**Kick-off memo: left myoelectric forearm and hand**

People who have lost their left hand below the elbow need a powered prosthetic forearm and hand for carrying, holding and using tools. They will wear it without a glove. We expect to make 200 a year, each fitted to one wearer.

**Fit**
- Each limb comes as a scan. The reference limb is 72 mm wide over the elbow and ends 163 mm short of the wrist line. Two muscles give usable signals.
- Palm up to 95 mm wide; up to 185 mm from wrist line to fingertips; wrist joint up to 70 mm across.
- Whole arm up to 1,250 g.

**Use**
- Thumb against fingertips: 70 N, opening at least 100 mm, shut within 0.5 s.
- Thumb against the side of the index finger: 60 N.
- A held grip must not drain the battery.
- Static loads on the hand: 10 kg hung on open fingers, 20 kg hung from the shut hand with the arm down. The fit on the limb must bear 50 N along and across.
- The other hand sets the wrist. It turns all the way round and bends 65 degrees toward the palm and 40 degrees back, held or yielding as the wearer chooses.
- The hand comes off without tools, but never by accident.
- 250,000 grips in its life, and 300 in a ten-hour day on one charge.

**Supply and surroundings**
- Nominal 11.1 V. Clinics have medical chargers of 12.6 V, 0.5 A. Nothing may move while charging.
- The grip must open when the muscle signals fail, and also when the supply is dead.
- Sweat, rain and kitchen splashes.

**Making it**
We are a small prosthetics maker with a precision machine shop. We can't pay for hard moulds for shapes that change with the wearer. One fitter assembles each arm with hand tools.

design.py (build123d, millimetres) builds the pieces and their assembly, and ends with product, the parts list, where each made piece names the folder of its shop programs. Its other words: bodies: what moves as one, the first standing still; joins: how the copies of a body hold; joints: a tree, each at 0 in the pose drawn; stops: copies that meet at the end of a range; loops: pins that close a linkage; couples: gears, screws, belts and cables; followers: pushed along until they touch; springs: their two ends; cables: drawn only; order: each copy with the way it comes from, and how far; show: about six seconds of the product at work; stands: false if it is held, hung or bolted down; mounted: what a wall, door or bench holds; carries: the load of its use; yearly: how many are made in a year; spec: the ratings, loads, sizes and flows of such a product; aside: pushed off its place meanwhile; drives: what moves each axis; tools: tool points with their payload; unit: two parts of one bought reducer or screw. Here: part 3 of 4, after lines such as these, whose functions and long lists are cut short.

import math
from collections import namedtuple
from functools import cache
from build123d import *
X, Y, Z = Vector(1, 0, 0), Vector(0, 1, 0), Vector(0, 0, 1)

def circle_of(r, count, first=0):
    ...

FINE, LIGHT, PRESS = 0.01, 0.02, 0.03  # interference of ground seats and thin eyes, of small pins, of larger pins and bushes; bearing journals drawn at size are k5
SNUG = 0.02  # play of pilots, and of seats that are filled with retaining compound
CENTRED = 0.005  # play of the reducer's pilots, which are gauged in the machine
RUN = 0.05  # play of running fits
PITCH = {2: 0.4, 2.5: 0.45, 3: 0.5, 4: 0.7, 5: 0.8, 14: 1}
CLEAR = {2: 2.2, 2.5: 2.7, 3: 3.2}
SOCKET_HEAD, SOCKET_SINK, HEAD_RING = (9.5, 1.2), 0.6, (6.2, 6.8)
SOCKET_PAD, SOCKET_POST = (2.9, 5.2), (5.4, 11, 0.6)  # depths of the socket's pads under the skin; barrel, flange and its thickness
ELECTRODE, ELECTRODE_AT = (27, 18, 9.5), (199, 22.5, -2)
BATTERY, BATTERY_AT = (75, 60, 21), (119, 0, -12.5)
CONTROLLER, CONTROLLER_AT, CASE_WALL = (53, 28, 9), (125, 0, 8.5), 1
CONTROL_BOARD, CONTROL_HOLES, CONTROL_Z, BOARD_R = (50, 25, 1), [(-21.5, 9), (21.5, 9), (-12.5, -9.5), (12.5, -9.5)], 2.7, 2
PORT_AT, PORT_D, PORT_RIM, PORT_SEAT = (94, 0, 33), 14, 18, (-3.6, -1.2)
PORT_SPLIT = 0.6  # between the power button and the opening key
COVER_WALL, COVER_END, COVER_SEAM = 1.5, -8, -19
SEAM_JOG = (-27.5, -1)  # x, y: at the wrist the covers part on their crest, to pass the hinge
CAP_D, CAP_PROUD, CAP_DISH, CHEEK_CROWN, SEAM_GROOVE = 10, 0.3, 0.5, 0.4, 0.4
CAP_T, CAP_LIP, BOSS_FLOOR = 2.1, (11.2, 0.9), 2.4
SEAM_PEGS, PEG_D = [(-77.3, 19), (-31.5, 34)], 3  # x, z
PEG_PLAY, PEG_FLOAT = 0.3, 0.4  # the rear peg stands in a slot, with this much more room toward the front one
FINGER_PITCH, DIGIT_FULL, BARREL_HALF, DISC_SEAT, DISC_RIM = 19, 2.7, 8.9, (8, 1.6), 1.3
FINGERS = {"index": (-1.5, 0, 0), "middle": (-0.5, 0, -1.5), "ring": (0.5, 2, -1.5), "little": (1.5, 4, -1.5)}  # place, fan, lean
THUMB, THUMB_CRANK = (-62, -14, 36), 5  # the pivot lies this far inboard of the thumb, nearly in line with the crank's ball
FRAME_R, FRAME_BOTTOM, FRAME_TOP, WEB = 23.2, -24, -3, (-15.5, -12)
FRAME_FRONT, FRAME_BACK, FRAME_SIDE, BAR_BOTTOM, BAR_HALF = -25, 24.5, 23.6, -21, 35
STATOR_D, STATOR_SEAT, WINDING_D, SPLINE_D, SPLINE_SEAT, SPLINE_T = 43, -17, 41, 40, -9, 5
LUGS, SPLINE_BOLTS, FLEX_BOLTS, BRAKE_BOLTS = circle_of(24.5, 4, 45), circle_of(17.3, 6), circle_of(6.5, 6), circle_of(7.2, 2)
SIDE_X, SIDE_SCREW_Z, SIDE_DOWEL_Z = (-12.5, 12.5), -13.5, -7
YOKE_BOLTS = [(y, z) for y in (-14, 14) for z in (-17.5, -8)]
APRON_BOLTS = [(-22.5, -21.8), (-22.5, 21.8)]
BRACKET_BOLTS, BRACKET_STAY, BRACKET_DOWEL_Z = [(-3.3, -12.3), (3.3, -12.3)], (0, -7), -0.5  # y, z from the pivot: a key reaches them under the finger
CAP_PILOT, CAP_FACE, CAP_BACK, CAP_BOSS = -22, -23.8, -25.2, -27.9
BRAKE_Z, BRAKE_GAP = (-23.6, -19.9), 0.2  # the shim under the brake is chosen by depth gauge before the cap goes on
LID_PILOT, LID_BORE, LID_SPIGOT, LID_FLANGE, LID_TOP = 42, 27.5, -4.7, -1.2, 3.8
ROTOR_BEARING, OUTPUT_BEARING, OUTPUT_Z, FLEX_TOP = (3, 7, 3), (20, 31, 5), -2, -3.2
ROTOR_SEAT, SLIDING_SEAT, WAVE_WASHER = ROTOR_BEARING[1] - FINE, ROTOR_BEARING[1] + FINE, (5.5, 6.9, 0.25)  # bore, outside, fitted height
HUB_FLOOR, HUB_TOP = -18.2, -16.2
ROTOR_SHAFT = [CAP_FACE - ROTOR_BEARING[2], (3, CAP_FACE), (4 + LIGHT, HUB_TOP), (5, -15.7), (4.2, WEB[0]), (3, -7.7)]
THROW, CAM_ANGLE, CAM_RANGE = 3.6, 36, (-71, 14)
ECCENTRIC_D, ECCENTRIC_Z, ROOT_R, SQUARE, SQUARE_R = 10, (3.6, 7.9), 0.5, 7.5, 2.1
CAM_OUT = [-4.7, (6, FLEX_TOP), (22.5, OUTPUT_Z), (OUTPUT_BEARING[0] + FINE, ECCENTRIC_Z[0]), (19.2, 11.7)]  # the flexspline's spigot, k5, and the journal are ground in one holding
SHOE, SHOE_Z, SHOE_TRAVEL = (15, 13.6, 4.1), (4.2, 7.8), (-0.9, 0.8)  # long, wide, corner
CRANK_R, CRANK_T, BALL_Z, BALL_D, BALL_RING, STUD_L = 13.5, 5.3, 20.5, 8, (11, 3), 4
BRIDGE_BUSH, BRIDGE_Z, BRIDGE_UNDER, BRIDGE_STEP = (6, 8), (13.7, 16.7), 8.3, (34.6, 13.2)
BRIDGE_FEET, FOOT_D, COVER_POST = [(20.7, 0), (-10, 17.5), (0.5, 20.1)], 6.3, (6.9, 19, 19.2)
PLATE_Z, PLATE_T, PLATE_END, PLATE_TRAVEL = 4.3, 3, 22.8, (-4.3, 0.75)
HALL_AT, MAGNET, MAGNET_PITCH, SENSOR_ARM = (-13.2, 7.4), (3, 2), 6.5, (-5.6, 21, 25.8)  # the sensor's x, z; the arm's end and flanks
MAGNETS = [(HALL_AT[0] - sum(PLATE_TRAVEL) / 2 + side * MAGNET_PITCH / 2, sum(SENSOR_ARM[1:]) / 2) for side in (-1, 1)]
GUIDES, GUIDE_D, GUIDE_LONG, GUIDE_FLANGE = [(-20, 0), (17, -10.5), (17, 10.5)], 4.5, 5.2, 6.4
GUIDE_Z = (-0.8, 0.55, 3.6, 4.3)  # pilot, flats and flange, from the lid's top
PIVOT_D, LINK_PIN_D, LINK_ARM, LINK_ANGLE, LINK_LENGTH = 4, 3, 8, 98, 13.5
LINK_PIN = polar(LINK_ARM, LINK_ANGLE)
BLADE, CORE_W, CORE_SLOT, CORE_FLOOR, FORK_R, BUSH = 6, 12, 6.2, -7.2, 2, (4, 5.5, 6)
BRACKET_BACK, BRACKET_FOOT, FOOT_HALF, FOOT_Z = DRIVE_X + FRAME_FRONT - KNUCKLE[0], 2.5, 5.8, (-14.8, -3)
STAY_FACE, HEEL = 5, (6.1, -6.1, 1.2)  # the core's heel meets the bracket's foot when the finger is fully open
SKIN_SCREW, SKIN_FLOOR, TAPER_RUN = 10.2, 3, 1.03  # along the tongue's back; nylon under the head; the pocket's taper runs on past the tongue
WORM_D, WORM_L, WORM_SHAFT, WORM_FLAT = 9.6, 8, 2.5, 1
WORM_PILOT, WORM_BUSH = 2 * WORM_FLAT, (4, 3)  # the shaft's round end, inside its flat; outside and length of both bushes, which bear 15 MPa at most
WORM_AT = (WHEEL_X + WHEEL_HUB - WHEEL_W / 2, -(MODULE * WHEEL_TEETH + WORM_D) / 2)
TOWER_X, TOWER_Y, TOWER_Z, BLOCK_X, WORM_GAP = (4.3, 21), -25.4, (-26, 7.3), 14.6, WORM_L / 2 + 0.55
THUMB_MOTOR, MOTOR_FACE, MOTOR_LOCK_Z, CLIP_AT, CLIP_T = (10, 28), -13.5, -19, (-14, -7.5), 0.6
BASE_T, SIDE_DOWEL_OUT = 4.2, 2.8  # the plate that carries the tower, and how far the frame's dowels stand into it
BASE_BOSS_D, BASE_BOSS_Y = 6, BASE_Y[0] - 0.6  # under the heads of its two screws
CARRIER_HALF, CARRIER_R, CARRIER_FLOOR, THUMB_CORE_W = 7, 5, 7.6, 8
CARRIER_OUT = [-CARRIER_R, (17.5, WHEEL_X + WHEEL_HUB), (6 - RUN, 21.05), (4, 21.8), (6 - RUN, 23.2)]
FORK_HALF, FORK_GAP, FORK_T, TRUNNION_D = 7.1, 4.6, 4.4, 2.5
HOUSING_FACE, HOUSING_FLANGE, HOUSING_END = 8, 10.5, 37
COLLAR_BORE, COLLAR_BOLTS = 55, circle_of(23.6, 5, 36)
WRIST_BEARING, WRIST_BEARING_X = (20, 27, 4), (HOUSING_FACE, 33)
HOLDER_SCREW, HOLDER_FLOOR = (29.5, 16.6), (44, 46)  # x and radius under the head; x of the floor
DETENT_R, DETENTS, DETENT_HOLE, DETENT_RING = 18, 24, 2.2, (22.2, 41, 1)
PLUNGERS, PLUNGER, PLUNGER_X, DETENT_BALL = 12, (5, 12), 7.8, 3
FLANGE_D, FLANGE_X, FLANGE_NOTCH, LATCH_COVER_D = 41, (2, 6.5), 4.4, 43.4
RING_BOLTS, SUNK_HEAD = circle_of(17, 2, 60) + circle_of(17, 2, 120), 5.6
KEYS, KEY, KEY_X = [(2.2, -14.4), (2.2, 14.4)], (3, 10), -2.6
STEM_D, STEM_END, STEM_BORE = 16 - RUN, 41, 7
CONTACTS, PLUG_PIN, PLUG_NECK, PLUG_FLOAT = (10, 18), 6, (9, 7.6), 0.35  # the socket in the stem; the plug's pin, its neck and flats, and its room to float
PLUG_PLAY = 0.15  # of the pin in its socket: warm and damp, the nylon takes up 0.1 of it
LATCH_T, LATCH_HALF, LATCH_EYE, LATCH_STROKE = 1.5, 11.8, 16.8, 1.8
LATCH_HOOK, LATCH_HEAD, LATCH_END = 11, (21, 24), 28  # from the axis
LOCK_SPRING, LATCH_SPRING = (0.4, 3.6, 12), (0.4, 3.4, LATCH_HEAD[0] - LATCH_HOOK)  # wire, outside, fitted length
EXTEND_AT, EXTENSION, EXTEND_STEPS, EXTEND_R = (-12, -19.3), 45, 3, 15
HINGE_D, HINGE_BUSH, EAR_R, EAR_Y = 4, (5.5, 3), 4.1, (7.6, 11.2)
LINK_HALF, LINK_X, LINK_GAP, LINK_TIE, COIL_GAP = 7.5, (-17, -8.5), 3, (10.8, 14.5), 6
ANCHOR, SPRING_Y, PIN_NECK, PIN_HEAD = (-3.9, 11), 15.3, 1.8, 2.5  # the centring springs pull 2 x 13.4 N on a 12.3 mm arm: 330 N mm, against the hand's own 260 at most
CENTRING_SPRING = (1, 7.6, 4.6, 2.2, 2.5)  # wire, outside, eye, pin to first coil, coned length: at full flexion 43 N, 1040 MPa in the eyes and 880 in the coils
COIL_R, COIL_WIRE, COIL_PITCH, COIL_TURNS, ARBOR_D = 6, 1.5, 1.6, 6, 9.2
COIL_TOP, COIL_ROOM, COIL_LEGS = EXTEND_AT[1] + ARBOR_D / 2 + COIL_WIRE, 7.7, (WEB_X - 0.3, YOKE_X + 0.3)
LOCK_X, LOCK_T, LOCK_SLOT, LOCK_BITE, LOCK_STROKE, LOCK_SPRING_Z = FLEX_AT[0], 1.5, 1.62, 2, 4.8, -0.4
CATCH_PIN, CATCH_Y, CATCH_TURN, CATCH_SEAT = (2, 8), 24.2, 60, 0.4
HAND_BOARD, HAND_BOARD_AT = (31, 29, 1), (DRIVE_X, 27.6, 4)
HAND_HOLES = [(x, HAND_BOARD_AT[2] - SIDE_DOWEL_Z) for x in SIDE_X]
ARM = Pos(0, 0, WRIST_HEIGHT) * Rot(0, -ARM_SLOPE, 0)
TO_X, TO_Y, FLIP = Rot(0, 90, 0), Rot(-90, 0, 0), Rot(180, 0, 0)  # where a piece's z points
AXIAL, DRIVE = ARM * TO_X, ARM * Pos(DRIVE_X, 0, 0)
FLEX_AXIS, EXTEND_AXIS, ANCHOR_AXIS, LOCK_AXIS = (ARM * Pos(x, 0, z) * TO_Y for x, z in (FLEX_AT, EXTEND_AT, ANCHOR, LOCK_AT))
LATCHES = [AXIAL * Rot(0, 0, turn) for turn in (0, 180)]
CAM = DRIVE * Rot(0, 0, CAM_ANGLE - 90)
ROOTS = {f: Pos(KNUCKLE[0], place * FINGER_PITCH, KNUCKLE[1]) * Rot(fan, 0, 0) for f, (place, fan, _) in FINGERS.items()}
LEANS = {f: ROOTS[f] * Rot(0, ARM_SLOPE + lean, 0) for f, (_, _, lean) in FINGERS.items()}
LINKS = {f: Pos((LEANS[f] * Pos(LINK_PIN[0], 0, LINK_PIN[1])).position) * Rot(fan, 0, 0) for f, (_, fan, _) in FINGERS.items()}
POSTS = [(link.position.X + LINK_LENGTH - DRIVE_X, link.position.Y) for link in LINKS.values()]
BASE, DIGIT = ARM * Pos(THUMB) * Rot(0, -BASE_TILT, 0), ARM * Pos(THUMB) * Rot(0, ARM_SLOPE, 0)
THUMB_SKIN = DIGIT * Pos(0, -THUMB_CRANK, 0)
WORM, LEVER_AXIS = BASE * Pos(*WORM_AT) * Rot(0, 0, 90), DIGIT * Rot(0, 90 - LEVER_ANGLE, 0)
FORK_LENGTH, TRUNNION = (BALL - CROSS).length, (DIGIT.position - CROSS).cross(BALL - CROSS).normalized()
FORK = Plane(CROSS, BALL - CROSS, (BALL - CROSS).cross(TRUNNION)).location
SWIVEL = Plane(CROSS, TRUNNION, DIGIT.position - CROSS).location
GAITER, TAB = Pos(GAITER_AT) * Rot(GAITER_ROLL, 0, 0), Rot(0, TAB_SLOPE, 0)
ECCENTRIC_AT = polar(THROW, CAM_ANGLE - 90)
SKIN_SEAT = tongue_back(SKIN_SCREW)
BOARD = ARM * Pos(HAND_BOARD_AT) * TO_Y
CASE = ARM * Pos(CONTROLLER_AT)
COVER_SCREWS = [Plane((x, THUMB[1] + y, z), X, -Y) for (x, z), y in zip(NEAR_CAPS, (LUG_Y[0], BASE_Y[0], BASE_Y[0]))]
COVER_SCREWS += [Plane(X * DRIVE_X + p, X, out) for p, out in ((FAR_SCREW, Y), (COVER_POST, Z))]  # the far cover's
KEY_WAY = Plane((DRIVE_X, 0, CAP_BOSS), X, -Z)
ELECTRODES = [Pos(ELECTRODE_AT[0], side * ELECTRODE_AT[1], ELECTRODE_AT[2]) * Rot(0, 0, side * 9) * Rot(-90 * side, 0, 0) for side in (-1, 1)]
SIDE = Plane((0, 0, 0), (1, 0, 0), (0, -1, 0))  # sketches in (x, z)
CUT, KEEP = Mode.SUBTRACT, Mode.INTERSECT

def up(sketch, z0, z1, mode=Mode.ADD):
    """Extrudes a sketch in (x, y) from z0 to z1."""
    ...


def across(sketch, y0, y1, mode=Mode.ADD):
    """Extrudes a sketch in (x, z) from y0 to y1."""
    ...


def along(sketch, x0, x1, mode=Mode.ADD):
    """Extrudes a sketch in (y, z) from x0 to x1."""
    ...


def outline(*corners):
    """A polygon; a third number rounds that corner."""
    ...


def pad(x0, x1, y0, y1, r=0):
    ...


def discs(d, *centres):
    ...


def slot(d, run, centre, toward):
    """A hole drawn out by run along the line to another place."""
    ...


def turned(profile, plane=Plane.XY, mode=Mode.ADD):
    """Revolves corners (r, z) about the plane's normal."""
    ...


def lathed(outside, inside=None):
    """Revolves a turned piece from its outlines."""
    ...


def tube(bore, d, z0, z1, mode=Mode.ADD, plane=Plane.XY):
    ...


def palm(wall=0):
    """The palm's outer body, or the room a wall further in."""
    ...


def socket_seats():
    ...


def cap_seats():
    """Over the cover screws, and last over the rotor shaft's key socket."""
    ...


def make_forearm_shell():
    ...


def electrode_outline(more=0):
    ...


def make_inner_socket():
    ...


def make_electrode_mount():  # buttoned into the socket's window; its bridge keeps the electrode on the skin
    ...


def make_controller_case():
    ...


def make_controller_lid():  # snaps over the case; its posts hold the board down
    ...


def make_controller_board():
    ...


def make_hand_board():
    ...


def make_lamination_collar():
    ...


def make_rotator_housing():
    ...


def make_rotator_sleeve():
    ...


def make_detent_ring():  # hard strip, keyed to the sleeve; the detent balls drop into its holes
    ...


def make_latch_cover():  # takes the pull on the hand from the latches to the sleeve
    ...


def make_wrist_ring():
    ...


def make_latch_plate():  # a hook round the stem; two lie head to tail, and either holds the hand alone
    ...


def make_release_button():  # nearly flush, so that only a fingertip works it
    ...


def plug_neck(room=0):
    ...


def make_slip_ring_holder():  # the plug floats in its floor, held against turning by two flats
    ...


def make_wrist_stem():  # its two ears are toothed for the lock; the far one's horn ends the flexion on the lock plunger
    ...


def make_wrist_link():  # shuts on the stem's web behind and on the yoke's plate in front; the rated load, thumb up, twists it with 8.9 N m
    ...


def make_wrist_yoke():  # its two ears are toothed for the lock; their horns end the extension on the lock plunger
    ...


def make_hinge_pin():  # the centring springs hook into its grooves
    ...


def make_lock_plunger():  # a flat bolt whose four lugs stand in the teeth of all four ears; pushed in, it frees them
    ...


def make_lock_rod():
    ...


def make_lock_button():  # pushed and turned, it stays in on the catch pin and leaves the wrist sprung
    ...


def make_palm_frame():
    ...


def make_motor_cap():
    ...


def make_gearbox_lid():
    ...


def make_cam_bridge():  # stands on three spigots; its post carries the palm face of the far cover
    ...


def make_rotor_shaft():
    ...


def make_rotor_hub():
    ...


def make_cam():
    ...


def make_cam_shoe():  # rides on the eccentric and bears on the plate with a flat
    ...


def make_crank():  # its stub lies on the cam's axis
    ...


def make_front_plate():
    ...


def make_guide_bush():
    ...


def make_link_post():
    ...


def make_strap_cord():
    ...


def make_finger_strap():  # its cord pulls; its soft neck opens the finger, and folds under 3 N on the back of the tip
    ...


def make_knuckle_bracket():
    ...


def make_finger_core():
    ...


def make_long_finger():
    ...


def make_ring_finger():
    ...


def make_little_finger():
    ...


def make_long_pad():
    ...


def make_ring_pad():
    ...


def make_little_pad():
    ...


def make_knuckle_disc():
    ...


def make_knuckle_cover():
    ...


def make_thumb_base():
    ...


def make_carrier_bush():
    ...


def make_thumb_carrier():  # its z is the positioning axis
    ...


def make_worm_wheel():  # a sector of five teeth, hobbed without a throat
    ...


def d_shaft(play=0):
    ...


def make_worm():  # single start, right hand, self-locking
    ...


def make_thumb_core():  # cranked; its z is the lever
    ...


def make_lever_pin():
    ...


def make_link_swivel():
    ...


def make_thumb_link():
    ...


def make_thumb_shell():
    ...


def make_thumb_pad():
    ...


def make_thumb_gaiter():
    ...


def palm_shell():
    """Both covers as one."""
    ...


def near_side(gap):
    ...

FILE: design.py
def make_near_cover():
    with BuildPart() as seam:  # runs on over the wrist as a groove
        up(pad(SEAM_JOG[0] - 1, 0, COVER_SEAM + 0.05, COVER_SEAM + SEAM_GROOVE), 0, 50)
        add(palm(SEAM_GROOVE), mode=CUT)
    with BuildPart() as p:
        add(palm_shell())
        up(near_side(-0.1), -50, 70, KEEP)
        add(seam.part, mode=CUT)
        for x, z in SEAM_PEGS:
            turned([(0, -1), (PEG_D / 2, -1), (PEG_D / 2, 2.9), (PEG_D / 2 - 0.4, 3.4), (0, 3.4)], Plane((x, COVER_SEAM, z), z_dir=Y))
    return p.part


def make_far_cover():
    front, rear = SEAM_PEGS
    with BuildPart() as p:
        add(palm_shell())
        up(near_side(0.1), -50, 70, CUT)
        for hole in (discs(PEG_D + PEG_PLAY, front), slot(PEG_D + PEG_PLAY, PEG_FLOAT, rear, front)):
            across(hole, COVER_SEAM, COVER_SEAM + 3.8, CUT)
    return p.part


def make_screw_cap():  # its lip snaps into a groove of the cover
    r, lip, ledge = CAP_D / 2, CAP_LIP[0] / 2, CAP_LIP[1] - CAP_T
    with BuildPart() as p:
        turned([(0, -0.9), (3.4, -0.9), (3.8, -CAP_T), (r - 0.1, -CAP_T), (lip, ledge - 0.3), (lip, ledge), (r, ledge), (r, CAP_PROUD, 0.3), (0, CAP_PROUD)])
    return p.part


# ---------------------------------------------------------------- bought parts

HEADS = {"ISO4762": {2: (3.8, 2), 2.5: (4.5, 2.5)}, "ISO7380": {2.5: (4.7, 1.4), 3: (5.7, 1.65)}, "ISO7045": {2: (4, 1.6)}, "binding": {4: SOCKET_HEAD}}


def screw(standard, d, length):
    with BuildPart() as p:
        shank = [(0, -length), (0.38 * d, -length), (d / 2, 0.12 * d - length)]
        wide, high = HEADS[standard][d]
        crown = [(wide / 2, 0.9 * high), (0.45 * wide, high)] if standard == "ISO4762" else [(wide / 2, 0.2 * high), (0.42 * wide, 0.6 * high), (0.24 * wide, high)]
        turned([*shank, (d / 2, 0), (wide / 2, 0), *crown, (0, high)])
        up(outline(*circle_of(0.35 * d, 6)), high - 0.4 * d, high, CUT)
        if standard == "binding":
            tube(*HEAD_RING, high / 2, high, CUT)
    return p.part

def sunk_screw(d, length):  # ISO 10642
    with BuildPart() as p:
        turned([(0, -length), (0.38 * d, -length), (d / 2, 0.12 * d - length), (d / 2, (d - SUNK_HEAD) / 2), (SUNK_HEAD / 2, 0), (0, 0)])
        up(outline(*circle_of(0.35 * d, 6)), -0.4 * d, 0, CUT)
    return p.part


def round_part(*rings, holes=()):
    """A round bought part from rings (bore, outside, from z, to z), less holes (d, places, from z, to z)."""
    with BuildPart() as p:
        for ring in rings:
            tube(*ring)
        for d, places, z0, z1 in holes:
            up(discs(d, *places), z0, z1, CUT)
    return p.part


def bearing(bore, d, wide):
    """Inner and outer ring."""
    race = bore + 0.32 * (d - bore)
    return round_part((bore, race, 0, wide)), round_part((race + 0.1, d, 0, wide))


def dowel(d, length):
    with BuildPart() as p:
        tube(0, d, 0, length)
        chamfer(p.edges().filter_by(GeomType.CIRCLE), d / 10)
    return p.part


def make_latch_spring():
    wire, d, length = LATCH_SPRING
    return round_part((d - 2 * wire, d, 0, length))


def make_lock_spring():
    wire, d, length = LOCK_SPRING
    return round_part((d - 2 * wire, d, 0, length))


def make_finger_spring():  # close-wound, so that it pushes too; crossed eyes
    wire, r, first, coils = 0.8, 2.1, 2.3, 10
    with BuildPart() as p:
        with BuildSketch(), Locations([(first + wire * (k + 0.5), r) for k in range(coils)]):
            Circle(wire / 2 + 0.03)
        revolve(axis=Axis.X)
        for x, inner, plane in ((0, LINK_PIN_D + 0.1, SIDE), (LINK_LENGTH, 5.1, Plane.XY)):
            tube(inner, inner + 2 * wire, -wire / 2, wire / 2, plane=Plane((x, 0, 0), z_dir=plane.z_dir))
        across(pad(0, first + 0.5, 1.6, 2.3), -0.35, 0.35)
        up(outline((first + coils * wire - 0.5, 1.7), (11.4, 1.7), (12, 2.4), (first + coils * wire - 0.5, 2.4)), -0.35, 0.35)
    return p.part


def make_centring_spring():  # its end coils are coned down to small eyes; its z runs from pin to pin
    (wire, d, eye, first, cone), span = CENTRING_SPRING, math.dist(EXTEND_AT, ANCHOR)
    outside, centre = [(eye / 2, first), (d / 2, first + cone), (d / 2, span - first - cone), (eye / 2, span - first)], (eye - PIN_NECK) / 2 - wire
    with BuildPart() as p:
        turned(outside + [(r - wire, z) for r, z in outside[::-1]])
        for z, coil in ((centre, first + wire / 2), (span - centre, span - first - wire / 2)):
            across(discs(eye, (0, z)) + pad(eye / 2 - wire + 0.1, eye / 2 - 0.1, z, coil) - discs(eye - 2 * wire, (0, z)), -0.45 * wire, 0.45 * wire)
    return p.part


def make_torsion_spring():  # square wire; extension winds it up
    half = COIL_TURNS * COIL_PITCH / 2
    with BuildPart() as turn:
        with BuildLine() as path:
            Helix(COIL_PITCH, COIL_PITCH, COIL_R)
        sweep(SIDE * pad(COIL_R - COIL_WIRE / 2, COIL_R + COIL_WIRE / 2, -COIL_WIRE / 2, COIL_WIRE / 2), path.line, is_frenet=True)
    with BuildPart() as p:
        add([Pos(0, 0, k * COIL_PITCH - half) * turn.part for k in range(COIL_TURNS)])
        for z, x in zip((half, -half), COIL_LEGS):
            across(Pos(COIL_R, z) * pad(-COIL_WIRE / 2, COIL_WIRE / 2, -COIL_WIRE / 2, COIL_WIRE / 2), *sorted((0, x - EXTEND_AT[0])))
    return p.part


def make_slip_ring_plug():
    floor, back = HOLDER_FLOOR
    with BuildPart() as p:
        lathed([STEM_END - CONTACTS[1] + 3, (PLUG_PIN - PLUG_PLAY, floor - 2), (14, floor), (6, back + 0.9), (7.5, back + 4)])
        up(plug_neck(), floor, back + 0.1)
    return p.part


def make_ball_stud():
    top = ECCENTRIC_Z[1] + CRANK_T - BALL_Z
    with BuildPart() as p:
        Sphere(BALL_D / 2)
        tube(0, BALL_D, 3.3, BALL_D, CUT)
        turned([(0, top - STUD_L), (2, top - STUD_L), (2, top), (2.3, top + 1.2), (1.7, -4), (1.7, 0), (0, 0)])
        up(outline(*circle_of(3.1, 6)), top, top + 1.2)
    return p.part


def make_ball_ring():
    with BuildPart() as p:
        Cylinder((BALL_RING[0] + PRESS) / 2, BALL_RING[1])
        Sphere(BALL_D / 2 + 0.03, mode=CUT)
    return p.part


def make_thumb_motor():
    d, length = THUMB_MOTOR
    with BuildPart() as p:
        lathed([MOTOR_FACE - length, (d, MOTOR_FACE)])
        tube(0, 6.2, MOTOR_FACE - 4.05, MOTOR_FACE - 2.45, CUT)
        tube(0, WORM_SHAFT + RUN, MOTOR_FACE - 4, MOTOR_FACE, CUT)
    return p.part


def make_thumb_motor_shaft():
    with BuildPart() as p:
        tube(0, 6, MOTOR_FACE - 4, MOTOR_FACE - 2.5)
        tube(0, WORM_SHAFT, MOTOR_FACE - 4, -WORM_GAP)
        up(d_shaft(), -WORM_GAP, WORM_GAP - 0.15)
        lathed([0, (WORM_PILOT, WORM_GAP + WORM_BUSH[1])])
    return p.part


def make_detent_ball():
    rise = math.sqrt(DETENT_BALL ** 2 - DETENT_HOLE ** 2) / 2
    with BuildPart() as p, Locations((0, 0, FLANGE_X[1] + DETENT_RING[2] + rise - PLUNGER_X)):
        Sphere(DETENT_BALL / 2)
    return p.part


def make_detent():
    d, length = PLUNGER
    with BuildPart() as p:
        tube(0, d, 0, length)
        tube(0, DETENT_BALL + 0.1, 0, DETENT_BALL, CUT)
        up(pad(-0.4, 0.4, -d, d), length - 1, length, CUT)
    return p.part


def make_battery():
    long, wide, high = BATTERY
    with BuildPart() as p:
        along(pad(-wide / 2, wide / 2, 0, high, 9), -long / 2, long / 2)
    return p.part


def make_electrode():
    with BuildPart() as p:
        up(electrode_outline(), 0, ELECTRODE[2])
        for x in (-9, 0, 9):
            up(pad(x - 2, x + 2, -6, 6, 1), -0.6, 0)
    return p.part


def make_socket_post():
    barrel, flange, thick = SOCKET_POST
    return round_part((4, barrel, -SOCKET_PAD[1], -SOCKET_SINK - 0.5), (4, flange, -SOCKET_PAD[1] - thick, -SOCKET_PAD[1]))


def make_port_nut():
    with BuildPart() as p:
        up(outline(*circle_of(9.8, 6)) - discs(PORT_D), PORT_SEAT[0] - 4, PORT_SEAT[0])
    return p.part


def make_charging_port():
    with BuildPart() as p:
        turned([(0, -9), (PORT_D / 2, -9), (PORT_D / 2, PORT_SEAT[1]), (PORT_RIM / 2, PORT_SEAT[1]), (PORT_RIM / 2, 1.3, 1), (5, 1.6), (5, 1), (4.4, 1), (4.4, 1.7, 0.4), (0, 1.7)])
        up(discs(1.4, *circle_of(6.6, 4, 45)), 1, 2, CUT)
        up(pad(-PORT_SPLIT / 2, PORT_SPLIT / 2, -4.7, 4.7), 1, 2, CUT)
    return p.part


def make_cable_clip():
    with BuildPart() as p:
        across(pad(-2.4, 4.5, 0, CLIP_T) + discs(2.7, (4.5, 1.4)) - discs(1.5, (4.5, 1.4)), -2.2, 2.2)
        tube(0, CLEAR[2], 0, CLIP_T, CUT)
    return p.part


def make_circlip():  # DIN 471, 20 mm
    with BuildPart() as p:
        tube(19, 23.6, 0, 1.2)
        up(pad(-1, 1, 0, 15), 0, 1.2, CUT)
    return p.part


def e_clip(groove, d):  # DIN 6799
    with BuildPart() as p:
        tube(groove, d, 0, 0.7)
        up(outline(*[(x * groove, y * groove) for x, y in ((0, -0.41), (1.25, -0.6), (1.25, 0.6), (0, 0.41))]), 0, 0.7, CUT)
    return p.part


def make_flexspline():
    with BuildPart() as p:
        turned([(3, FLEX_TOP), (14.5, FLEX_TOP), (14.5, WEB[1] + 0.3), (14.15, WEB[1] + 0.3), (14.15, FLEX_TOP - 0.35), (9, FLEX_TOP - 0.35), (9, CAM_OUT[0]), (3, CAM_OUT[0])])
        up(discs(CLEAR[2.5], *FLEX_BOLTS), CAM_OUT[0], FLEX_TOP, CUT)
    return p.part


# ---------------------------------------------------------------- assembly

CRANK_TOP, PLATE_TOP = ECCENTRIC_Z[1] + CRANK_T, PLATE_Z + PLATE_T
DETENT_SEATS, LATCH_MID = [(*p, PLUNGER_X) for p in circle_of(DETENT_R, PLUNGERS)], FLANGE_X[0] + RUN + LATCH_T / 2
FROM_NEAR, FROM_FRONT = Rot(90, 0, 0), Rot(0, -90, 0)  # heads that look toward the thumb side, and toward the fingers

if __name__ == "__main__":
    cap_screw, pan_screw, long_screw, button_screw, long_button_screw, m3_screw = (screw(*size) for size in (
        ("ISO7045", 2, 5), ("ISO7045", 2, 4), ("ISO4762", 2, 8), ("ISO7380", 2.5, 5), ("ISO7380", 2.5, 6), ("ISO7380", 3, 10)))
    rotor_inner, rotor_outer = bearing(*ROTOR_BEARING)
    output_inner, output_outer = bearing(*OUTPUT_BEARING)
    wrist_inner, wrist_outer = bearing(*WRIST_BEARING)
    bush, core, bracket, long_finger, long_pad = round_part((BUSH[0] + RUN, BUSH[1] + PRESS, -BUSH[2] / 2, BUSH[2] / 2)), make_finger_core(), make_knuckle_bracket(), make_long_finger(), make_long_pad()
    strap, spring, post, guide, disc, cap = make_finger_strap(), make_finger_spring(), make_link_post(), make_guide_bush(), make_knuckle_disc(), make_screw_cap()
    pivot, link_pin, electrode, mount, coil = dowel(PIVOT_D, CORE_W), dowel(LINK_PIN_D, CORE_W), make_electrode(), make_electrode_mount(), make_centring_spring()
    index, middle, ring, little = (ARM * place for place in LEANS.values())
    links = [ARM * place for place in LINKS.values()]
    hinge_bush, pull = round_part((HINGE_D + RUN, HINGE_BUSH[0] + LIGHT, 0, HINGE_BUSH[1])), Vector(ANCHOR[0] - EXTEND_AT[0], 0, ANCHOR[1] - EXTEND_AT[1])
    assembly = Compound(children=[
        ARM * make_forearm_shell(),  # Forearm shell-1
        ARM * make_inner_socket(),  # Inner socket-1
        *[ARM * s.location * Pos(0, 0, -SOCKET_SINK) * screw("binding", 4, 5) for s in socket_seats()],  # Socket screw
        *[ARM * s.location * make_socket_post() for s in socket_seats()],  # Socket nut
        *[ARM * place * electrode for place in ELECTRODES],  # Electrode
        *[ARM * place * mount for place in ELECTRODES],  # Electrode mount
        ARM * Pos(BATTERY_AT) * make_battery(),  # Battery-1
        CASE * make_controller_case(),  # Controller case-1
        CASE * Pos(0, 0, CONTROL_Z) * make_controller_board(),  # Controller board-1
        CASE * make_controller_lid(),  # Controller lid-1
        ARM * Pos(PORT_AT) * make_charging_port(),  # Charging port-1
        ARM * Pos(PORT_AT) * make_port_nut(),  # Port nut-1
        AXIAL * make_lamination_collar(),  # Lamination collar-1
        AXIAL * make_rotator_housing(),  # Rotator housing-1
        *[AXIAL * Pos(*p, HOUSING_FACE) * FLIP * screw("ISO4762", 2, 6) for p in COLLAR_BOLTS],  # Collar screw
        *[AXIAL * Pos(p) * make_detent() for p in DETENT_SEATS],  # Detent
        *[AXIAL * Pos(p) * make_detent_ball() for p in DETENT_SEATS],  # Detent ball
        *[AXIAL * Pos(0, 0, x) * wrist_outer for x in WRIST_BEARING_X],  # Wrist bearing outer
        *[AXIAL * Pos(0, 0, x) * wrist_inner for x in WRIST_BEARING_X],  # Wrist bearing inner
        AXIAL * make_rotator_sleeve(),  # Rotator sleeve-1
        *[AXIAL * Pos(*p, KEY_X) * dowel(*KEY) for p in KEYS],  # Wrist key
        AXIAL * Pos(0, 0, FLANGE_X[1]) * make_detent_ring(),  # Detent ring-1
        AXIAL * Pos(0, 0, HOUSING_END) * make_circlip(),  # Circlip-1
        AXIAL * make_slip_ring_holder(),  # Slip ring holder-1
        *[ARM * Pos(HOLDER_SCREW[0], 0, 0) * turn * Pos(0, 0, HOLDER_SCREW[1]) * pan_screw for turn in (FROM_NEAR, TO_Y)],  # Holder screw
        AXIAL * make_slip_ring_plug(),  # Slip ring plug-1
        AXIAL * Pos(0, 0, HOLDER_FLOOR[1] + 0.15) * e_clip(6, 12),  # Plug clip-1
        *[place * Pos(0, 0, FLANGE_X[0] + RUN) * make_latch_plate() for place in LATCHES],  # Latch plate
        *[place * Pos(LATCH_HOOK, 0, LATCH_MID) * TO_X * make_latch_spring() for place in LATCHES],  # Latch spring
        *[place * make_release_button() for place in LATCHES],  # Release button
        AXIAL * make_wrist_ring(),  # Wrist ring-1
        AXIAL * make_latch_cover(),  # Latch cover-1
        *[AXIAL * Pos(*p) * FLIP * sunk_screw(2.5, 6) for p in RING_BOLTS],  # Ring screw
        AXIAL * make_wrist_stem(),  # Wrist stem-1
        AXIAL * Pos(0, 0, STEM_END - CONTACTS[1]) * round_part((0, CONTACTS[0] - RUN, 0, 2), (PLUG_PIN, CONTACTS[0] - RUN, 2, CONTACTS[1])),  # Wrist connector-1
        ARM * make_wrist_link(),  # Wrist link-1
        FLEX_AXIS * Pos(0, 0, -11) * dowel(HINGE_D, 22),  # Flexion pin-1
        *[place * make_hinge_pin() for place in (EXTEND_AXIS, ANCHOR_AXIS)],  # Hinge pin
        *[place * turn * Pos(0, 0, y) * hinge_bush for place, y in ((EXTEND_AXIS, EAR_Y[0]), (FLEX_AXIS, -LINK_HALF)) for turn in (Rot(), FLIP)],  # Hinge bush
        *[ARM * Plane((EXTEND_AT[0], y, EXTEND_AT[1]), Y.cross(pull), pull).location * coil for y in (SPRING_Y, -SPRING_Y)],  # Centring spring
        EXTEND_AXIS * Rot(0, 0, -90) * Pos((ARBOR_D + COIL_WIRE) / 2 - COIL_R, 0, 0) * make_torsion_spring(),  # Torsion spring-1
        EXTEND_AXIS * round_part((HINGE_D + 0.1, ARBOR_D, 0.25 - COIL_GAP, COIL_GAP - 0.25)),  # Spring arbor-1
        ARM * make_wrist_yoke(),  # Wrist yoke-1
        *[ARM * Pos(LINK_X[0], *p) * TO_X * long_button_screw for p in YOKE_BOLTS],  # Yoke screw
        ARM * Plane.YZ.offset(LOCK_X - LOCK_T / 2).location * make_lock_plunger(),  # Lock plunger-1
        LOCK_AXIS * make_lock_rod(),  # Lock rod-1
        LOCK_AXIS * Pos(0, -CATCH_PIN[1] / 2, CATCH_Y) * TO_Y * dowel(*CATCH_PIN),  # Catch pin-1
        ARM * Pos(LOCK_X, -LINK_GAP, LOCK_SPRING_Z) * TO_Y * make_lock_spring(),  # Lock spring-1
        LOCK_AXIS * make_lock_button(),  # Lock button-1
        DRIVE * make_palm_frame(),  # Palm frame-1
        DRIVE * round_part((26.2, STATOR_D - RUN, -21.5, STATOR_SEAT), (27.5, 40, -22.8, -15.8)),  # Motor stator-1
        DRIVE * round_part((21, 25.6, -22.3, -17)),  # Motor rotor-1
        DRIVE * make_rotor_hub(),  # Rotor hub-1
        DRIVE * make_rotor_shaft(),  # Rotor shaft-1
        *[DRIVE * Pos(0, 0, z) * rotor_outer for z in (WEB[0], ROTOR_SHAFT[0])],  # Rotor bearing outer
        *[DRIVE * Pos(0, 0, z) * rotor_inner for z in (WEB[0], ROTOR_SHAFT[0])],  # Rotor bearing inner
        DRIVE * Pos(0, 0, ROTOR_SHAFT[0]) * round_part((*WAVE_WASHER[:2], -WAVE_WASHER[2], 0)),  # Wave washer-1
        DRIVE * round_part((7.5, 18, CAP_FACE, BRAKE_Z[0]), holes=[(CLEAR[2], BRAKE_BOLTS, CAP_FACE, BRAKE_Z[0])]),  # Brake shim-1
        DRIVE * round_part((5, 18, *BRAKE_Z), holes=[(2, BRAKE_BOLTS, BRAKE_Z[0], BRAKE_Z[0] + 3.2)]),  # Brake body-1
        DRIVE * round_part((4, 17.5, BRAKE_Z[1] + BRAKE_GAP, HUB_FLOOR)),  # Brake armature-1
        DRIVE * make_motor_cap(),  # Motor cap-1
        *[DRIVE * Pos(*p, CAP_BACK) * FLIP * pan_screw for p in BRAKE_BOLTS],  # Brake screw
        *[DRIVE * Pos(*p, CAP_BACK) * FLIP * cap_screw for p in LUGS],  # Motor cap screw
        DRIVE * round_part((29.2, SPLINE_D - CENTRED, WEB[1], WEB[1] + SPLINE_T), holes=[(CLEAR[2], SPLINE_BOLTS, WEB[1], 0)]),  # Circular spline-1
        *[DRIVE * Pos(*p, WEB[1] + SPLINE_T) * long_screw for p in SPLINE_BOLTS],  # Spline screw
        DRIVE * round_part((3 - FINE, 4.2, -12.5, -11.7), (3 - FINE, 28.2, -11.7, ROTOR_SHAFT[-1][1])),  # Wave generator-1
        CAM * make_flexspline(),  # Flexspline-1
        *[CAM * Pos(*p, CAM_OUT[0]) * FLIP * button_screw for p in FLEX_BOLTS],  # Flexspline screw
        DRIVE * Pos(0, 0, OUTPUT_Z) * output_outer,  # Output bearing outer-1
        DRIVE * Pos(0, 0, OUTPUT_Z) * output_inner,  # Output bearing inner-1
        DRIVE * make_gearbox_lid(),  # Gearbox lid-1
        *[DRIVE * Pos(*p, LID_FLANGE) * cap_screw for p in LUGS],  # Lid screw
        CAM * make_cam(),  # Cam-1
        DRIVE * Pos(*ECCENTRIC_AT, SHOE_Z[0]) * make_cam_shoe(),  # Cam shoe-1
        CAM * Pos(THROW, 0, ECCENTRIC_Z[1]) * make_crank(),  # Crank-1
        DRIVE * make_cam_bridge(),  # Cam bridge-1
        DRIVE * round_part((BRIDGE_BUSH[0] + SNUG, BRIDGE_BUSH[1] + LIGHT, *BRIDGE_Z)),  # Bridge bush-1
        *[DRIVE * Pos(*p, BRIDGE_STEP[1]) * screw("ISO7380", 2.5, 14) for p in BRIDGE_FEET],  # Bridge screw
        CAM * Pos(CRANK_R, 0, BALL_Z) * Rot(0, 0, 30) * make_ball_stud(),  # Ball stud-1
        DRIVE * Pos(0, 0, PLATE_Z) * make_front_plate(),  # Front plate-1
        *[DRIVE * Pos(*p, PLATE_Z) * turn * dowel(*MAGNET) for p, turn in zip(MAGNETS, (Rot(), Pos(0, 0, MAGNET[1]) * FLIP))],  # Plate magnet
        *[DRIVE * Pos(*p) * round_part((GUIDE_D + 0.05, 8, LID_TOP, PLATE_Z - 0.02)) for p in GUIDES],  # Slide washer
        *[DRIVE * Pos(*p, LID_TOP) * guide for p in GUIDES],  # Guide bush
        *[DRIVE * Pos(*p, LID_TOP + GUIDE_Z[-1]) * screw("ISO7380", 2.5, 8) for p in GUIDES],  # Guide screw
        *[DRIVE * Pos(*p, PLATE_Z) * post for p in POSTS],  # Link post
        *[DRIVE * Pos(*p, PLATE_TOP) * round_part((2.7, 6, 0, 0.5)) for p in POSTS],  # Post washer
        *[DRIVE * Pos(*p, PLATE_TOP + 0.5) * button_screw for p in POSTS],  # Post screw
        *[place * strap for place in links[:2]],  # Finger strap
        *[place * make_strap_cord() for place in links[:2]],  # Strap cord
        *[place * spring for place in links[2:]],  # Finger spring
        *[ARM * root * bracket for root in ROOTS.values()],  # Knuckle bracket
        *[ARM * root * Pos(BRACKET_BACK - BRACKET_FOOT, *bolt) * FROM_FRONT * long_button_screw for root in ROOTS.values() for bolt in BRACKET_BOLTS],  # Bracket screw
        *[ARM * root * Pos(STAY_FACE, *BRACKET_STAY) * FROM_FRONT * screw("ISO7380", 2.5, 10) for root in ROOTS.values()],  # Stay screw
        *[ARM * root * Pos(BRACKET_BACK - 3, 0, BRACKET_DOWEL_Z) * TO_X * dowel(3, 6) for root in ROOTS.values()],  # Bracket dowel
        *[place * TO_Y * bush for place in (index, middle, ring, little, DIGIT)],  # Pivot bush
        *[place * Pos(0, -CORE_W / 2, 0) * TO_Y * pivot for place in (index, middle, ring, little)],  # Pivot pin
        DIGIT * Pos(0, -CARRIER_HALF, 0) * TO_Y * dowel(PIVOT_D, 2 * CARRIER_HALF),  # Thumb pin-1
        *[place * Pos(LINK_PIN[0], -CORE_W / 2, LINK_PIN[1]) * TO_Y * link_pin for place in (index, middle, ring, little)],  # Link pin
        *[place * core for place in (index, middle, ring, little)],  # Finger core
        *[place * SKIN_SEAT.offset(SKIN_FLOOR).location * screw("ISO7380", 2.5, 8) for place in (index, middle, ring, little)],  # Finger screw
        *[place * long_finger for place in (index, middle)],  # Long finger
        *[place * long_pad for place in (index, middle)],  # Long pad
        ring * make_ring_finger(),  # Ring finger-1
        ring * make_ring_pad(),  # Ring pad-1
        little * make_little_finger(),  # Little finger-1
        little * make_little_pad(),  # Little pad-1
        *[place * Pos(0, 0, BARREL_HALF) * disc for place in (index * FROM_NEAR, little * TO_Y)],  # Knuckle disc
        ARM * make_knuckle_cover(),  # Knuckle cover-1
        *[DRIVE * Pos(*p, BAR_BOTTOM - 1.8) * FLIP * cap_screw for p in APRON_BOLTS],  # Knuckle cover screw
        BASE * make_thumb_base(),  # Thumb base-1
        *[DRIVE * Pos(x, THUMB[1] + BASE_BOSS_Y, SIDE_SCREW_Z) * FROM_NEAR * m3_screw for x in SIDE_X],  # Base screw
        *[DRIVE * Pos(x, -FRAME_SIDE - SIDE_DOWEL_OUT, SIDE_DOWEL_Z) * TO_Y * dowel(3, 6) for x in SIDE_X],  # Base dowel
        BASE * TO_X * make_carrier_bush(),  # Carrier bush-1
        BASE * TO_X * make_thumb_carrier(),  # Thumb carrier-1
        BASE * Pos(WORM_AT[0], 0, 0) * TO_X * make_worm_wheel(),  # Worm wheel-1
        BASE * Pos(CARRIER_OUT[2][1], 0, 0) * TO_X * e_clip(4, 9),  # Carrier clip-1
        WORM * make_worm(),  # Worm-1
        *[WORM * turn * round_part((2.6, 5.2, WORM_L / 2 + RUN, WORM_GAP)) for turn in (Rot(), FLIP)],  # Thrust washer
        WORM * Pos(0, 0, WORM_GAP) * round_part((WORM_PILOT + SNUG, WORM_BUSH[0] + LIGHT, 0, WORM_BUSH[1])),  # Worm pilot bush-1
        WORM * FLIP * Pos(0, 0, WORM_GAP) * round_part((WORM_SHAFT + SNUG, WORM_BUSH[0] + LIGHT, 0, WORM_BUSH[1])),  # Worm shaft bush-1
        WORM * make_thumb_motor(),  # Thumb motor-1
        WORM * make_thumb_motor_shaft(),  # Thumb motor shaft-1
        BASE * Pos(*WORM_AT, MOTOR_LOCK_Z) * TO_X * Pos(0, 0, THUMB_MOTOR[0] / 2 + 4) * round_part((0, 3, -4, -1.5), (1.6, 3, -1.5, 0)),  # Motor set screw-1
        BASE * Pos(TOWER_X[1], *CLIP_AT) * TO_X * make_cable_clip(),  # Cable clip-1
        BASE * Pos(TOWER_X[1] + CLIP_T, *CLIP_AT) * TO_X * pan_screw,  # Clip screw-1
        LEVER_AXIS * make_thumb_core(),  # Thumb core-1
        LEVER_AXIS * make_lever_pin(),  # Lever pin-1
        SWIVEL * make_link_swivel(),  # Link swivel-1
        FORK * make_thumb_link(),  # Thumb link-1
        *[FORK * turn * Pos(0, 0, 2.2) * dowel(TRUNNION_D, 5) for turn in (FROM_NEAR, TO_Y)],  # Trunnion
        FORK * Pos(FORK_LENGTH, 0, 0) * make_ball_ring(),  # Ball ring-1
        THUMB_SKIN * make_thumb_shell(),  # Thumb shell-1
        THUMB_SKIN * make_thumb_pad(),  # Thumb pad-1
        ARM * GAITER * make_thumb_gaiter(),  # Thumb gaiter-1
        ARM * make_near_cover(),  # Near cover-1
        ARM * make_far_cover(),  # Far cover-1
        *[ARM * boss.offset(BOSS_FLOOR).location * button_screw for boss in COVER_SCREWS],  # Cover screw
        *[ARM * s.location * cap for s in cap_seats()],  # Screw cap
        BOARD * make_hand_board(),  # Hand board-1
        *[BOARD * Pos(*p) * round_part((2.2, 4, FRAME_SIDE - HAND_BOARD_AT[1], 0)) for p in HAND_HOLES],  # Board spacer
        *[BOARD * Pos(*p, HAND_BOARD[2]) * long_screw for p in HAND_HOLES],  # Board screw
    ])


# ---------------------------------------------------------------- product

def at(place, *point):
    return list((place * Pos(*point)).position if point else place.position)


def way(place, *vector):
    return list((place * Pos(*vector)).position - place.position)


def every(name, count):
    return [f"{name}-{k + 1}" for k in range(count)]


def ones(*names):
    return [f"{name}-1" for name in names]


def put(copies, side=None, travel=30):
    copies = [copies if copies[-1].isdigit() else f"{copies}-1"] if isinstance(copies, str) else copies
    return {"put": copies, "from": side, "travel": travel} if side else {"put": copies}


def group(name, steps, side, travel):
    return [{"group": name, "steps": steps}, put([f"@{name}"], side, travel)]


def made(material, finish, *names, **more):
    return {name: {"folder": name.lower().replace(" ", "_"), "material": material, "finish": finish, **more} for name in names}

def bought(what, *names, **more):
    return {name: {"bought": what, **more} for name in names}


def unit(what, material, finish, **grams):
    return {name.replace("_", " "): {"bought": what, "material": material, "finish": finish, "grams": g} for name, g in grams.items()}


def thread(d, a, b, male=False):
    return {"male": male, "d": d, "pitch": PITCH[d], "from": list(a), "to": list(b)}


def joint(name, kind, on, moves, point, axis, **more):
    return {"name": name, "type": kind, "on": on, "moves": moves, "at": point, "axis": axis, **more}


def grasp(grip, roll, seconds):
    """A move of both drives, with the wrist straight."""
    return {"move": {"grip": grip, "thumb position": roll, "wrist flexion": 0, "wrist extension": 0}, "seconds": seconds}


def cable(d, finish, *runs):
    """Runs are a body and its points in the arm's frame."""
    points = [(body, Vector(p)) for body, *run in runs for p in run]
    heading = lambda k: sum(((b[1] - a[1]).normalized() for a, b in zip(points[max(k - 1, 0):k + 1], points[max(k, 1):k + 2])), Vector()).normalized()
    return {"d": d, "finish": finish, "through": [[body, at(ARM, p), way(ARM, heading(k))] for k, (body, p) in enumerate(points)]}


ELBOWWARD, TIPWARD, FAR, NEAR, PALMAR, DORSAL = (way(ARM, v) for v in (X, -X, Y, -Y, Z, -Z))
SHELLS = dict(zip(FINGERS, [("Long finger-1", "Long pad-1"), ("Long finger-2", "Long pad-2"), ("Ring finger-1", "Ring pad-1"), ("Little finger-1", "Little pad-1")]))
PULLS = dict(zip(FINGERS, every("Finger strap", 2) + every("Finger spring", 2)))
CORDS = {f"Finger strap-{k}": [f"Strap cord-{k}"] for k in (1, 2)}
NUMBER, BALLS = {f: k + 1 for k, f in enumerate(FINGERS)}, range(1, PLUNGERS + 1)
KNUCKLE_AXES = {f: way(ARM * root, Y) for f, root in ROOTS.items()}
RELEASED, UNLOCKED = {"release": LATCH_STROKE, "second release": LATCH_STROKE}, {"wrist lock": LOCK_STROKE}
CORES, BUNDLE = [(1.2, "red rubber"), (1.2, "black rubber"), (0.9, "yellow rubber")], [(0.65, -0.35), (-0.65, -0.35), (0, 0.65)]  # plus, minus, signals
POWER_Z, SIGNAL_Z = (CONTROLLER_AT[2] + CONTROL_Z + CONTROL_BOARD[2] + high for high in (1, 1.5))  # where leads enter the controller's plugs
WHITE, SKIN = "#ecebe7 paint", "#ddd5c4 plastic"

product = {
    "name": "Myoelectric forearm prosthesis with two-motor hand, left",
    "yearly": 200,
    "pieces": {
        **made("PA12", "#b4aca2 paint", "Forearm shell"),
        **made("PA12", "#c4bfc2 plastic", "Inner socket", flexible=True),
        **made("PA12", WHITE, "Near cover", "Far cover", "Knuckle cover", "Knuckle disc", "Long finger", "Ring finger", "Little finger", "Thumb shell"),
        **made("PA12", "#d6d0cc plastic", "Wrist ring", "Release button", "Lock button"),
        **made("PA12", "black plastic", "Controller case", "Controller lid", "Slip ring holder"),
        **made("silicone", SKIN, "Long pad", "Ring pad", "Little pad", "Thumb pad"),
        **made("silicone", "#dcc6a8 plastic", "Thumb gaiter", "Screw cap", "Electrode mount"),
        **made("TPU", "#eee9d2 plastic", "Finger strap"),
        **made("aluminium 6061-T6", "aluminium", "Lamination collar", "Rotator housing", "Rotor hub"),
        **made("aluminium 7075-T6", "aluminium", "Rotator sleeve", "Latch cover", "Wrist stem", "Wrist yoke", "Palm frame", "Motor cap", "Gearbox lid",
               "Cam bridge", "Front plate", "Knuckle bracket", "Finger core", "Thumb base", "Thumb carrier", "Thumb core"),
        **made("stainless steel 303", "stainless steel", "Lock rod", "Rotor shaft"),
        **made("stainless steel 304", "stainless steel", "Latch spring", "Lock spring"),
        **made("stainless spring steel 301", "stainless steel", "Latch plate", "Lock plunger", "Detent ring"),
        **made("alloy steel 42CrMo4", "blackened steel", "Cam", "Crank", "Worm", "Lever pin", "Hinge pin", "Link post", "Thumb link"),
        **made("alloy steel 42CrMo4", "nickel", "Wrist link"),
        **made("phosphor bronze", "bronze", "Cam shoe", "Guide bush", "Carrier bush", "Worm wheel", "Link swivel"),
        **made("FR4", "green plastic", "Hand board", "Controller board"),
        **unit("frameless flat brushless motor 43 x 7, 12 V 30 W, 55 mNm, with Hall sensors", "steel", "copper", Motor_stator=38, Motor_rotor=7),
        **unit("strain wave reducer set, size 11 flat, 100:1, 11 Nm peak", "steel", "steel", Circular_spline=21, Flexspline=6, Wave_generator=11),
        **unit("permanent-magnet holding brake 18 x 5.5, 12 V 2 W, 50 mNm", "steel", "blackened steel", Brake_armature=2.5),
        **bought("permanent-magnet holding brake 18 x 5.5, 12 V 2 W, 50 mNm", "Brake body", material="steel", finish="blackened steel", grams=6,
                 threads=[thread(2, (*p, BRAKE_Z[0]), (*p, BRAKE_Z[0] + 3.2)) for p in BRAKE_BOLTS]),
        **unit("crossed roller bearing RAU2005, 20 x 31 x 5, radial play 0.015", "steel", "steel", Output_bearing_outer=9, Output_bearing_inner=6),
        **unit("ball bearing 6704, 20 x 27 x 4", "steel", "steel", Wrist_bearing_outer=4, Wrist_bearing_inner=2),
        **unit("planetary gear motor 10 mm, 12 V 1.5 W, 16:1, with encoder and long D shaft with a round pilot", "steel", "blackened steel", Thumb_motor=11, Thumb_motor_shaft=0.7),
        **unit("coaxial slip ring plug for a prosthetic wrist, 4 rings, 6 A", "PA6", "black plastic", Slip_ring_plug=3),
        **unit("wide-angle ball joint, ball 8, hardened stud M4", "steel", "steel", Ball_ring=1.1),
        **bought("wide-angle ball joint, ball 8, hardened stud M4", "Ball stud", material="steel", finish="steel", grams=2.9,
                 threads=[thread(4, (0, 0, CRANK_TOP - BALL_Z), (0, 0, CRANK_TOP - BALL_Z - STUD_L), True)]),
        **unit("lithium-ion battery pack 11.1 V 1500 mAh, 6 A, with protection, balancer and thermistor", "ABS", "#27415e plastic", Battery=143),
        **bought("magnetic charging socket 12.6 V 0.5 A with latching power button, opening key, status light and beeper", "Charging port", material="ABS", finish="#b4aca2 plastic", grams=5,
                 threads=[thread(PORT_D, (0, 0, PORT_SEAT[1]), (0, 0, -9), True)]),
        **bought("nylon panel nut M14 x 1", "Port nut", material="PA6", finish="black plastic", grams=0.4, threads=[thread(PORT_D, (0, 0, PORT_SEAT[0]), (0, 0, PORT_SEAT[0] - 4))]),
        **unit("myoelectric electrode 27 x 18 x 9.5 with amplifier, 5 V", "ABS", "grey plastic", Electrode=4.5),
        **unit("coaxial socket for a prosthetic wrist, 4 spring contacts, 6 A", "PA6", "black plastic", Wrist_connector=2),
        **unit("spring ball plunger M5 x 12, 15 to 22 N", "stainless steel 304", "stainless steel", Detent_ball=0.11),
        **bought("spring ball plunger M5 x 12, 15 to 22 N", "Detent", material="stainless steel 304", finish="stainless steel", grams=1,
                 threads=[thread(PLUNGER[0], (0, 0, PLUNGER[1]), (0, 0, 0), True)]),
        **unit("close-wound extension spring 0.8 x 5 x 19, 5 N/mm, 6 N initial tension", "spring steel", "steel", Finger_spring=0.7),
        **unit("extension spring 1 x 7.6, galvanised music wire, 23 coils, coned to eyes of 4.6, free 30.2 inside them, 1.7 N/mm, 8.4 N initial tension, 13.4 N as fitted",
               "spring steel", "zinc steel", Centring_spring=3),
        **unit("torsion spring 1.5 square x 13.5, SiCr wire, zinc flake, 6 coils, 6.6 Nmm a degree, wound up 52 degrees as fitted", "spring steel", "zinc steel", Torsion_spring=4.2),
        **unit("wave washer 5.5 x 6.9 x 0.12 for a 683 bearing, free 0.45, 9 N at 0.25", "spring steel", "steel", Wave_washer=0.02),
        **unit("nylon spacer 4.1 x 9.2 x 11.5", "PA6", "white plastic", Spring_arbor=0.7),
        **unit("oiled sintered bronze bush 2 x 4 x 3", "sintered bronze", "bronze", Worm_pilot_bush=0.19),
        **unit("oiled sintered bronze bush 2.5 x 4 x 3", "sintered bronze", "bronze", Worm_shaft_bush=0.15),
        **unit("wrapped bronze bush with PTFE lining 4 x 5.5 x 6", "phosphor bronze", "bronze", Pivot_bush=0.5),
        **unit("wrapped bronze bush with PTFE lining 4 x 5.5 x 3", "phosphor bronze", "bronze", Hinge_bush=0.25),
        **unit("bronze thrust washer 2.6 x 5.2 x 0.5", "phosphor bronze", "bronze", Thrust_washer=0.07),
        **unit("PTFE washer 4.5 x 8 x 0.5", "PTFE", "white plastic", Slide_washer=0.1),
        **unit("nylon P-clip for 1.5 cable, M2", "PA6", "white plastic", Cable_clip=0.05),
        **unit("nylon spacer 2.2 x 4 x 4", "PA6", "white plastic", Board_spacer=0.1),
        **unit("wrapped bronze bush with PTFE lining 6 x 8 x 3", "phosphor bronze", "bronze", Bridge_bush=0.55),
        **unit("air gap shim of the holding brake, 0.1 to 0.3", "stainless steel 304", "stainless steel", Brake_shim=0.3),
        **unit("aramid cord 0.5, 330 N, ten turns on two stainless thimbles, 4 kN", "PA6", "yellow plastic", Strap_cord=0.4),
        **bought("MAGNET 3x2", "Plate magnet"),
        **unit("circlip DIN 471, 20 x 1.2", "spring steel", "blackened steel", Circlip=1.3),
        **bought("binding post M4, barrel 5.4 x 4, flange 11", "Socket nut", material="stainless steel 304", finish="stainless steel", grams=0.7,
                 threads=[thread(4, (0, 0, -SOCKET_SINK - 0.5), (0, 0, -SOCKET_PAD[1] - SOCKET_POST[2]))]),
        **bought("binding screw M4 x 5, head 9.5, hexagon socket", "Socket screw", material="stainless steel 304", finish="stainless steel", grams=0.9,
                 threads=[thread(4, (0, 0, 0), (0, 0, -5), True)]),
        **bought("BEARING 683", "Rotor bearing outer", "Rotor bearing inner"),
        **bought("DIN6799 4", "Carrier clip"),
        **bought("DIN6799 6", "Plug clip"),
        # All screws into metal are set with a medium threadlocker.
        **bought("ISO4762 M2x6", "Collar screw"),
        **bought("ISO4762 M2x8", "Spline screw", "Board screw"),
        **bought("ISO7045 M2x4", "Brake screw", "Holder screw", "Clip screw"),
        **bought("ISO7045 M2x5", "Motor cap screw", "Lid screw", "Knuckle cover screw"),
        **bought("ISO10642 M2.5x6", "Ring screw"),
        **bought("ISO7380 M2.5x5", "Flexspline screw", "Post screw", "Cover screw"),
        **bought("ISO7380 M2.5x6", "Yoke screw", "Bracket screw"),
        **bought("ISO7380 M2.5x8", "Guide screw", "Finger screw"),
        **bought("ISO7380 M2.5x10", "Stay screw"),
        **bought("ISO7380 M2.5x14", "Bridge screw"),
        **bought("ISO7380 M3x10", "Base screw"),
        **bought("ISO4026 M3x4", "Motor set screw"),
        **bought("ISO7089 M2.5", "Post washer"),
        **bought("ISO2338 4x14", "Thumb pin"),
        **bought("ISO2338 4x12", "Pivot pin"),
        **bought("ISO2338 3x12", "Link pin"),
        **bought("ISO2338 3x6", "Base dowel", "Bracket dowel"),
        **bought("ISO2338 3x10", "Wrist key"),
        **bought("ISO2338 2.5x5", "Trunnion"),
        **bought("ISO2338 4x22", "Flexion pin"),
        **bought("ISO2338 2x8", "Catch pin"),
    },
    "bodies": {
        "forearm": ones("Forearm shell", "Inner socket"),
        "adapter": ones("Rotator sleeve", "Circlip", "Detent ring", "Wrist ring", "Latch cover") + every("Wrist bearing inner", 2) + every("Wrist key", 2) + every("Ring screw", 4),
        **{f"detent {k}": [f"Detent ball-{k}"] for k in BALLS},
        **{f"latch {k}": [f"Latch plate-{k}", f"Release button-{k}", f"Latch spring-{k}"] for k in (1, 2)},
        "stem": ones("Wrist stem", "Wrist connector", "Flexion pin") + ["Hinge pin-2"],
        "wrist link": ones("Wrist link", "Hinge pin", "Torsion spring", "Spring arbor", "Lock rod", "Catch pin", "Lock spring") + every("Centring spring", 2) + every("Hinge bush", 4)[2:],
        "palm": ones("Palm frame", "Wrist yoke", "Motor stator", "Brake body", "Motor cap", "Circular spline", "Output bearing outer", "Gearbox lid", "Knuckle cover",
                     "Thumb base", "Carrier bush", "Thumb motor", "Motor set screw", "Cable clip", "Clip screw", "Near cover", "Far cover", "Hand board", "Brake shim", "Cam bridge", "Bridge bush",
                     "Wave washer", "Worm pilot bush", "Worm shaft bush")
        + [copy for kind in [("Hinge bush", 2), ("Yoke screw", 4), ("Rotor bearing outer", 2), ("Brake screw", 2), ("Motor cap screw", 4), ("Spline screw", 6),
                             ("Lid screw", 4), ("Slide washer", 3), ("Guide bush", 3), ("Guide screw", 3), ("Knuckle bracket", 4), ("Bracket screw", 8), ("Pivot bush", 4),
                             ("Knuckle cover screw", 2), ("Base screw", 2), ("Base dowel", 2), ("Thrust washer", 2), ("Cover screw", 5), ("Screw cap", 6), ("Board spacer", 2),
                             ("Board screw", 2), ("Bracket dowel", 4), ("Stay screw", 4), ("Bridge screw", 3)] for copy in every(*kind)],
        "lock": ones("Lock plunger"),
        "lock button": ones("Lock button"),
        "cam": ones("Cam", "Flexspline", "Output bearing inner", "Crank", "Ball stud") + every("Flexspline screw", 6),
        "rotor": ones("Rotor shaft", "Rotor hub", "Motor rotor", "Brake armature", "Wave generator") + every("Rotor bearing inner", 2),
        "shoe": ones("Cam shoe"),
        "plate": ones("Front plate") + every("Plate magnet", 2) + every("Link post", 4) + every("Post washer", 4) + every("Post screw", 4),
        **{f: [f"Finger core-{k}", *SHELLS[f], f"Finger screw-{k}", f"Pivot pin-{k}", f"Link pin-{k}", *{1: ["Knuckle disc-1"], 4: ["Knuckle disc-2"]}.get(k, [])] for f, k in NUMBER.items()},
        **{f"{f} link": [copy, *CORDS.get(copy, [])] for f, copy in PULLS.items()},
        "carrier": ones("Thumb carrier", "Worm wheel", "Carrier clip", "Thumb pin"),
        "worm": ones("Worm", "Thumb motor shaft"),
        "thumb": ones("Thumb core", "Thumb shell", "Thumb pad", "Lever pin") + ["Pivot bush-5"],
        "swivel": ones("Link swivel"),
        "thumb link": ones("Thumb link", "Ball ring") + every("Trunnion", 2),
        "gaiter": ones("Thumb gaiter"),
    },
    "joins": [
        *[[f"{a}-1", f"{b}-1", "glue"] for a, b in [("Lamination collar", "Forearm shell"), ("Wrist connector", "Wrist stem"),
                                                    ("Battery", "Forearm shell"), ("Controller case", "Battery"),  # these two by hook-and-loop tape, which comes apart
                                                    ("Motor rotor", "Rotor hub"), ("Motor stator", "Palm frame"), ("Thumb shell", "Thumb core")]],
        *[[f"{a}-1", f"{b}-1", "press"] for a, b in [("Hinge pin", "Wrist link"), ("Flexion pin", "Wrist stem"), ("Lock rod", "Wrist link"), ("Catch pin", "Lock rod"),
                                                     ("Rotor hub", "Rotor shaft"), ("Brake armature", "Rotor shaft"), ("Wave generator", "Rotor shaft"),
                                                     ("Rotor bearing outer", "Palm frame"), ("Bridge bush", "Cam bridge"), ("Output bearing outer", "Gearbox lid"), ("Output bearing inner", "Cam"),
                                                     ("Worm pilot bush", "Thumb base"), ("Worm shaft bush", "Thumb base"),
                                                     ("Carrier bush", "Thumb base"), ("Worm wheel", "Thumb carrier"), ("Lever pin", "Thumb core"), ("Ball ring", "Thumb link")]],
        *[[copy, f"{b}-1", "press"] for a, count, b in [("Bracket dowel", 4, "Palm frame"),
                                                        ("Wrist bearing inner", 2, "Rotator sleeve"), ("Wrist key", 2, "Rotator sleeve"), ("Hinge bush", 2, "Wrist yoke"),
                                                        ("Rotor bearing inner", 2, "Rotor shaft"), ("Base dowel", 2, "Palm frame"), ("Trunnion", 2, "Thumb link")] for copy in every(a, count)],
        *[[copy, "Inner socket-1", "glue"] for copy in every("Socket nut", 4)], *[[copy, "Front plate-1", "glue"] for copy in every("Plate magnet", 2)],
        ["Wrist bearing outer-2", "Rotator housing-1", "press"], ["Hinge pin-2", "Wrist stem-1", "press"], *[[copy, "Wrist link-1", "press"] for copy in every("Hinge bush", 4)[2:]],
        *[[f"Release button-{k}", f"Latch plate-{k}", "glue"] for k in (1, 2)], ["Plug clip-1", "Slip ring plug-1", "snap"],
        *[join for k in (1, 2) for join in ([f"Electrode mount-{k}", "Inner socket-1", "snap"], [f"Electrode-{k}", f"Electrode mount-{k}", "press"])],
        ["Controller lid-1", "Controller case-1", "snap"],
        *[join for f, k in NUMBER.items() for join in ([f"Pivot bush-{k}", f"Knuckle bracket-{k}", "press"], [f"Pivot pin-{k}", f"Finger core-{k}", "press"],
                                                       [f"Link pin-{k}", f"Finger core-{k}", "press"], [*SHELLS[f][::-1], "overmould"])],
        *[[copy, "Near cover-1" if boss.origin.Y < 0 else "Far cover-1", "snap"] for copy, boss in zip(every("Screw cap", 6), (*COVER_SCREWS, KEY_WAY))],
        *[[copy, *cord, "overmould"] for copy, cord in CORDS.items()],
        ["Pivot bush-5", "Thumb core-1", "press"], ["Thumb pin-1", "Thumb carrier-1", "press"],
        ["Knuckle disc-1", "Long finger-1", "glue"], ["Knuckle disc-2", "Little finger-1", "glue"], ["Thumb pad-1", "Thumb shell-1", "overmould"],
        ["Circlip-1", "Rotator sleeve-1", "snap"], ["Carrier clip-1", "Thumb carrier-1", "snap"], ["Thumb gaiter-1", "Near cover-1", "snap"], ["Thumb gaiter-1", "Far cover-1", "snap"],
    ],
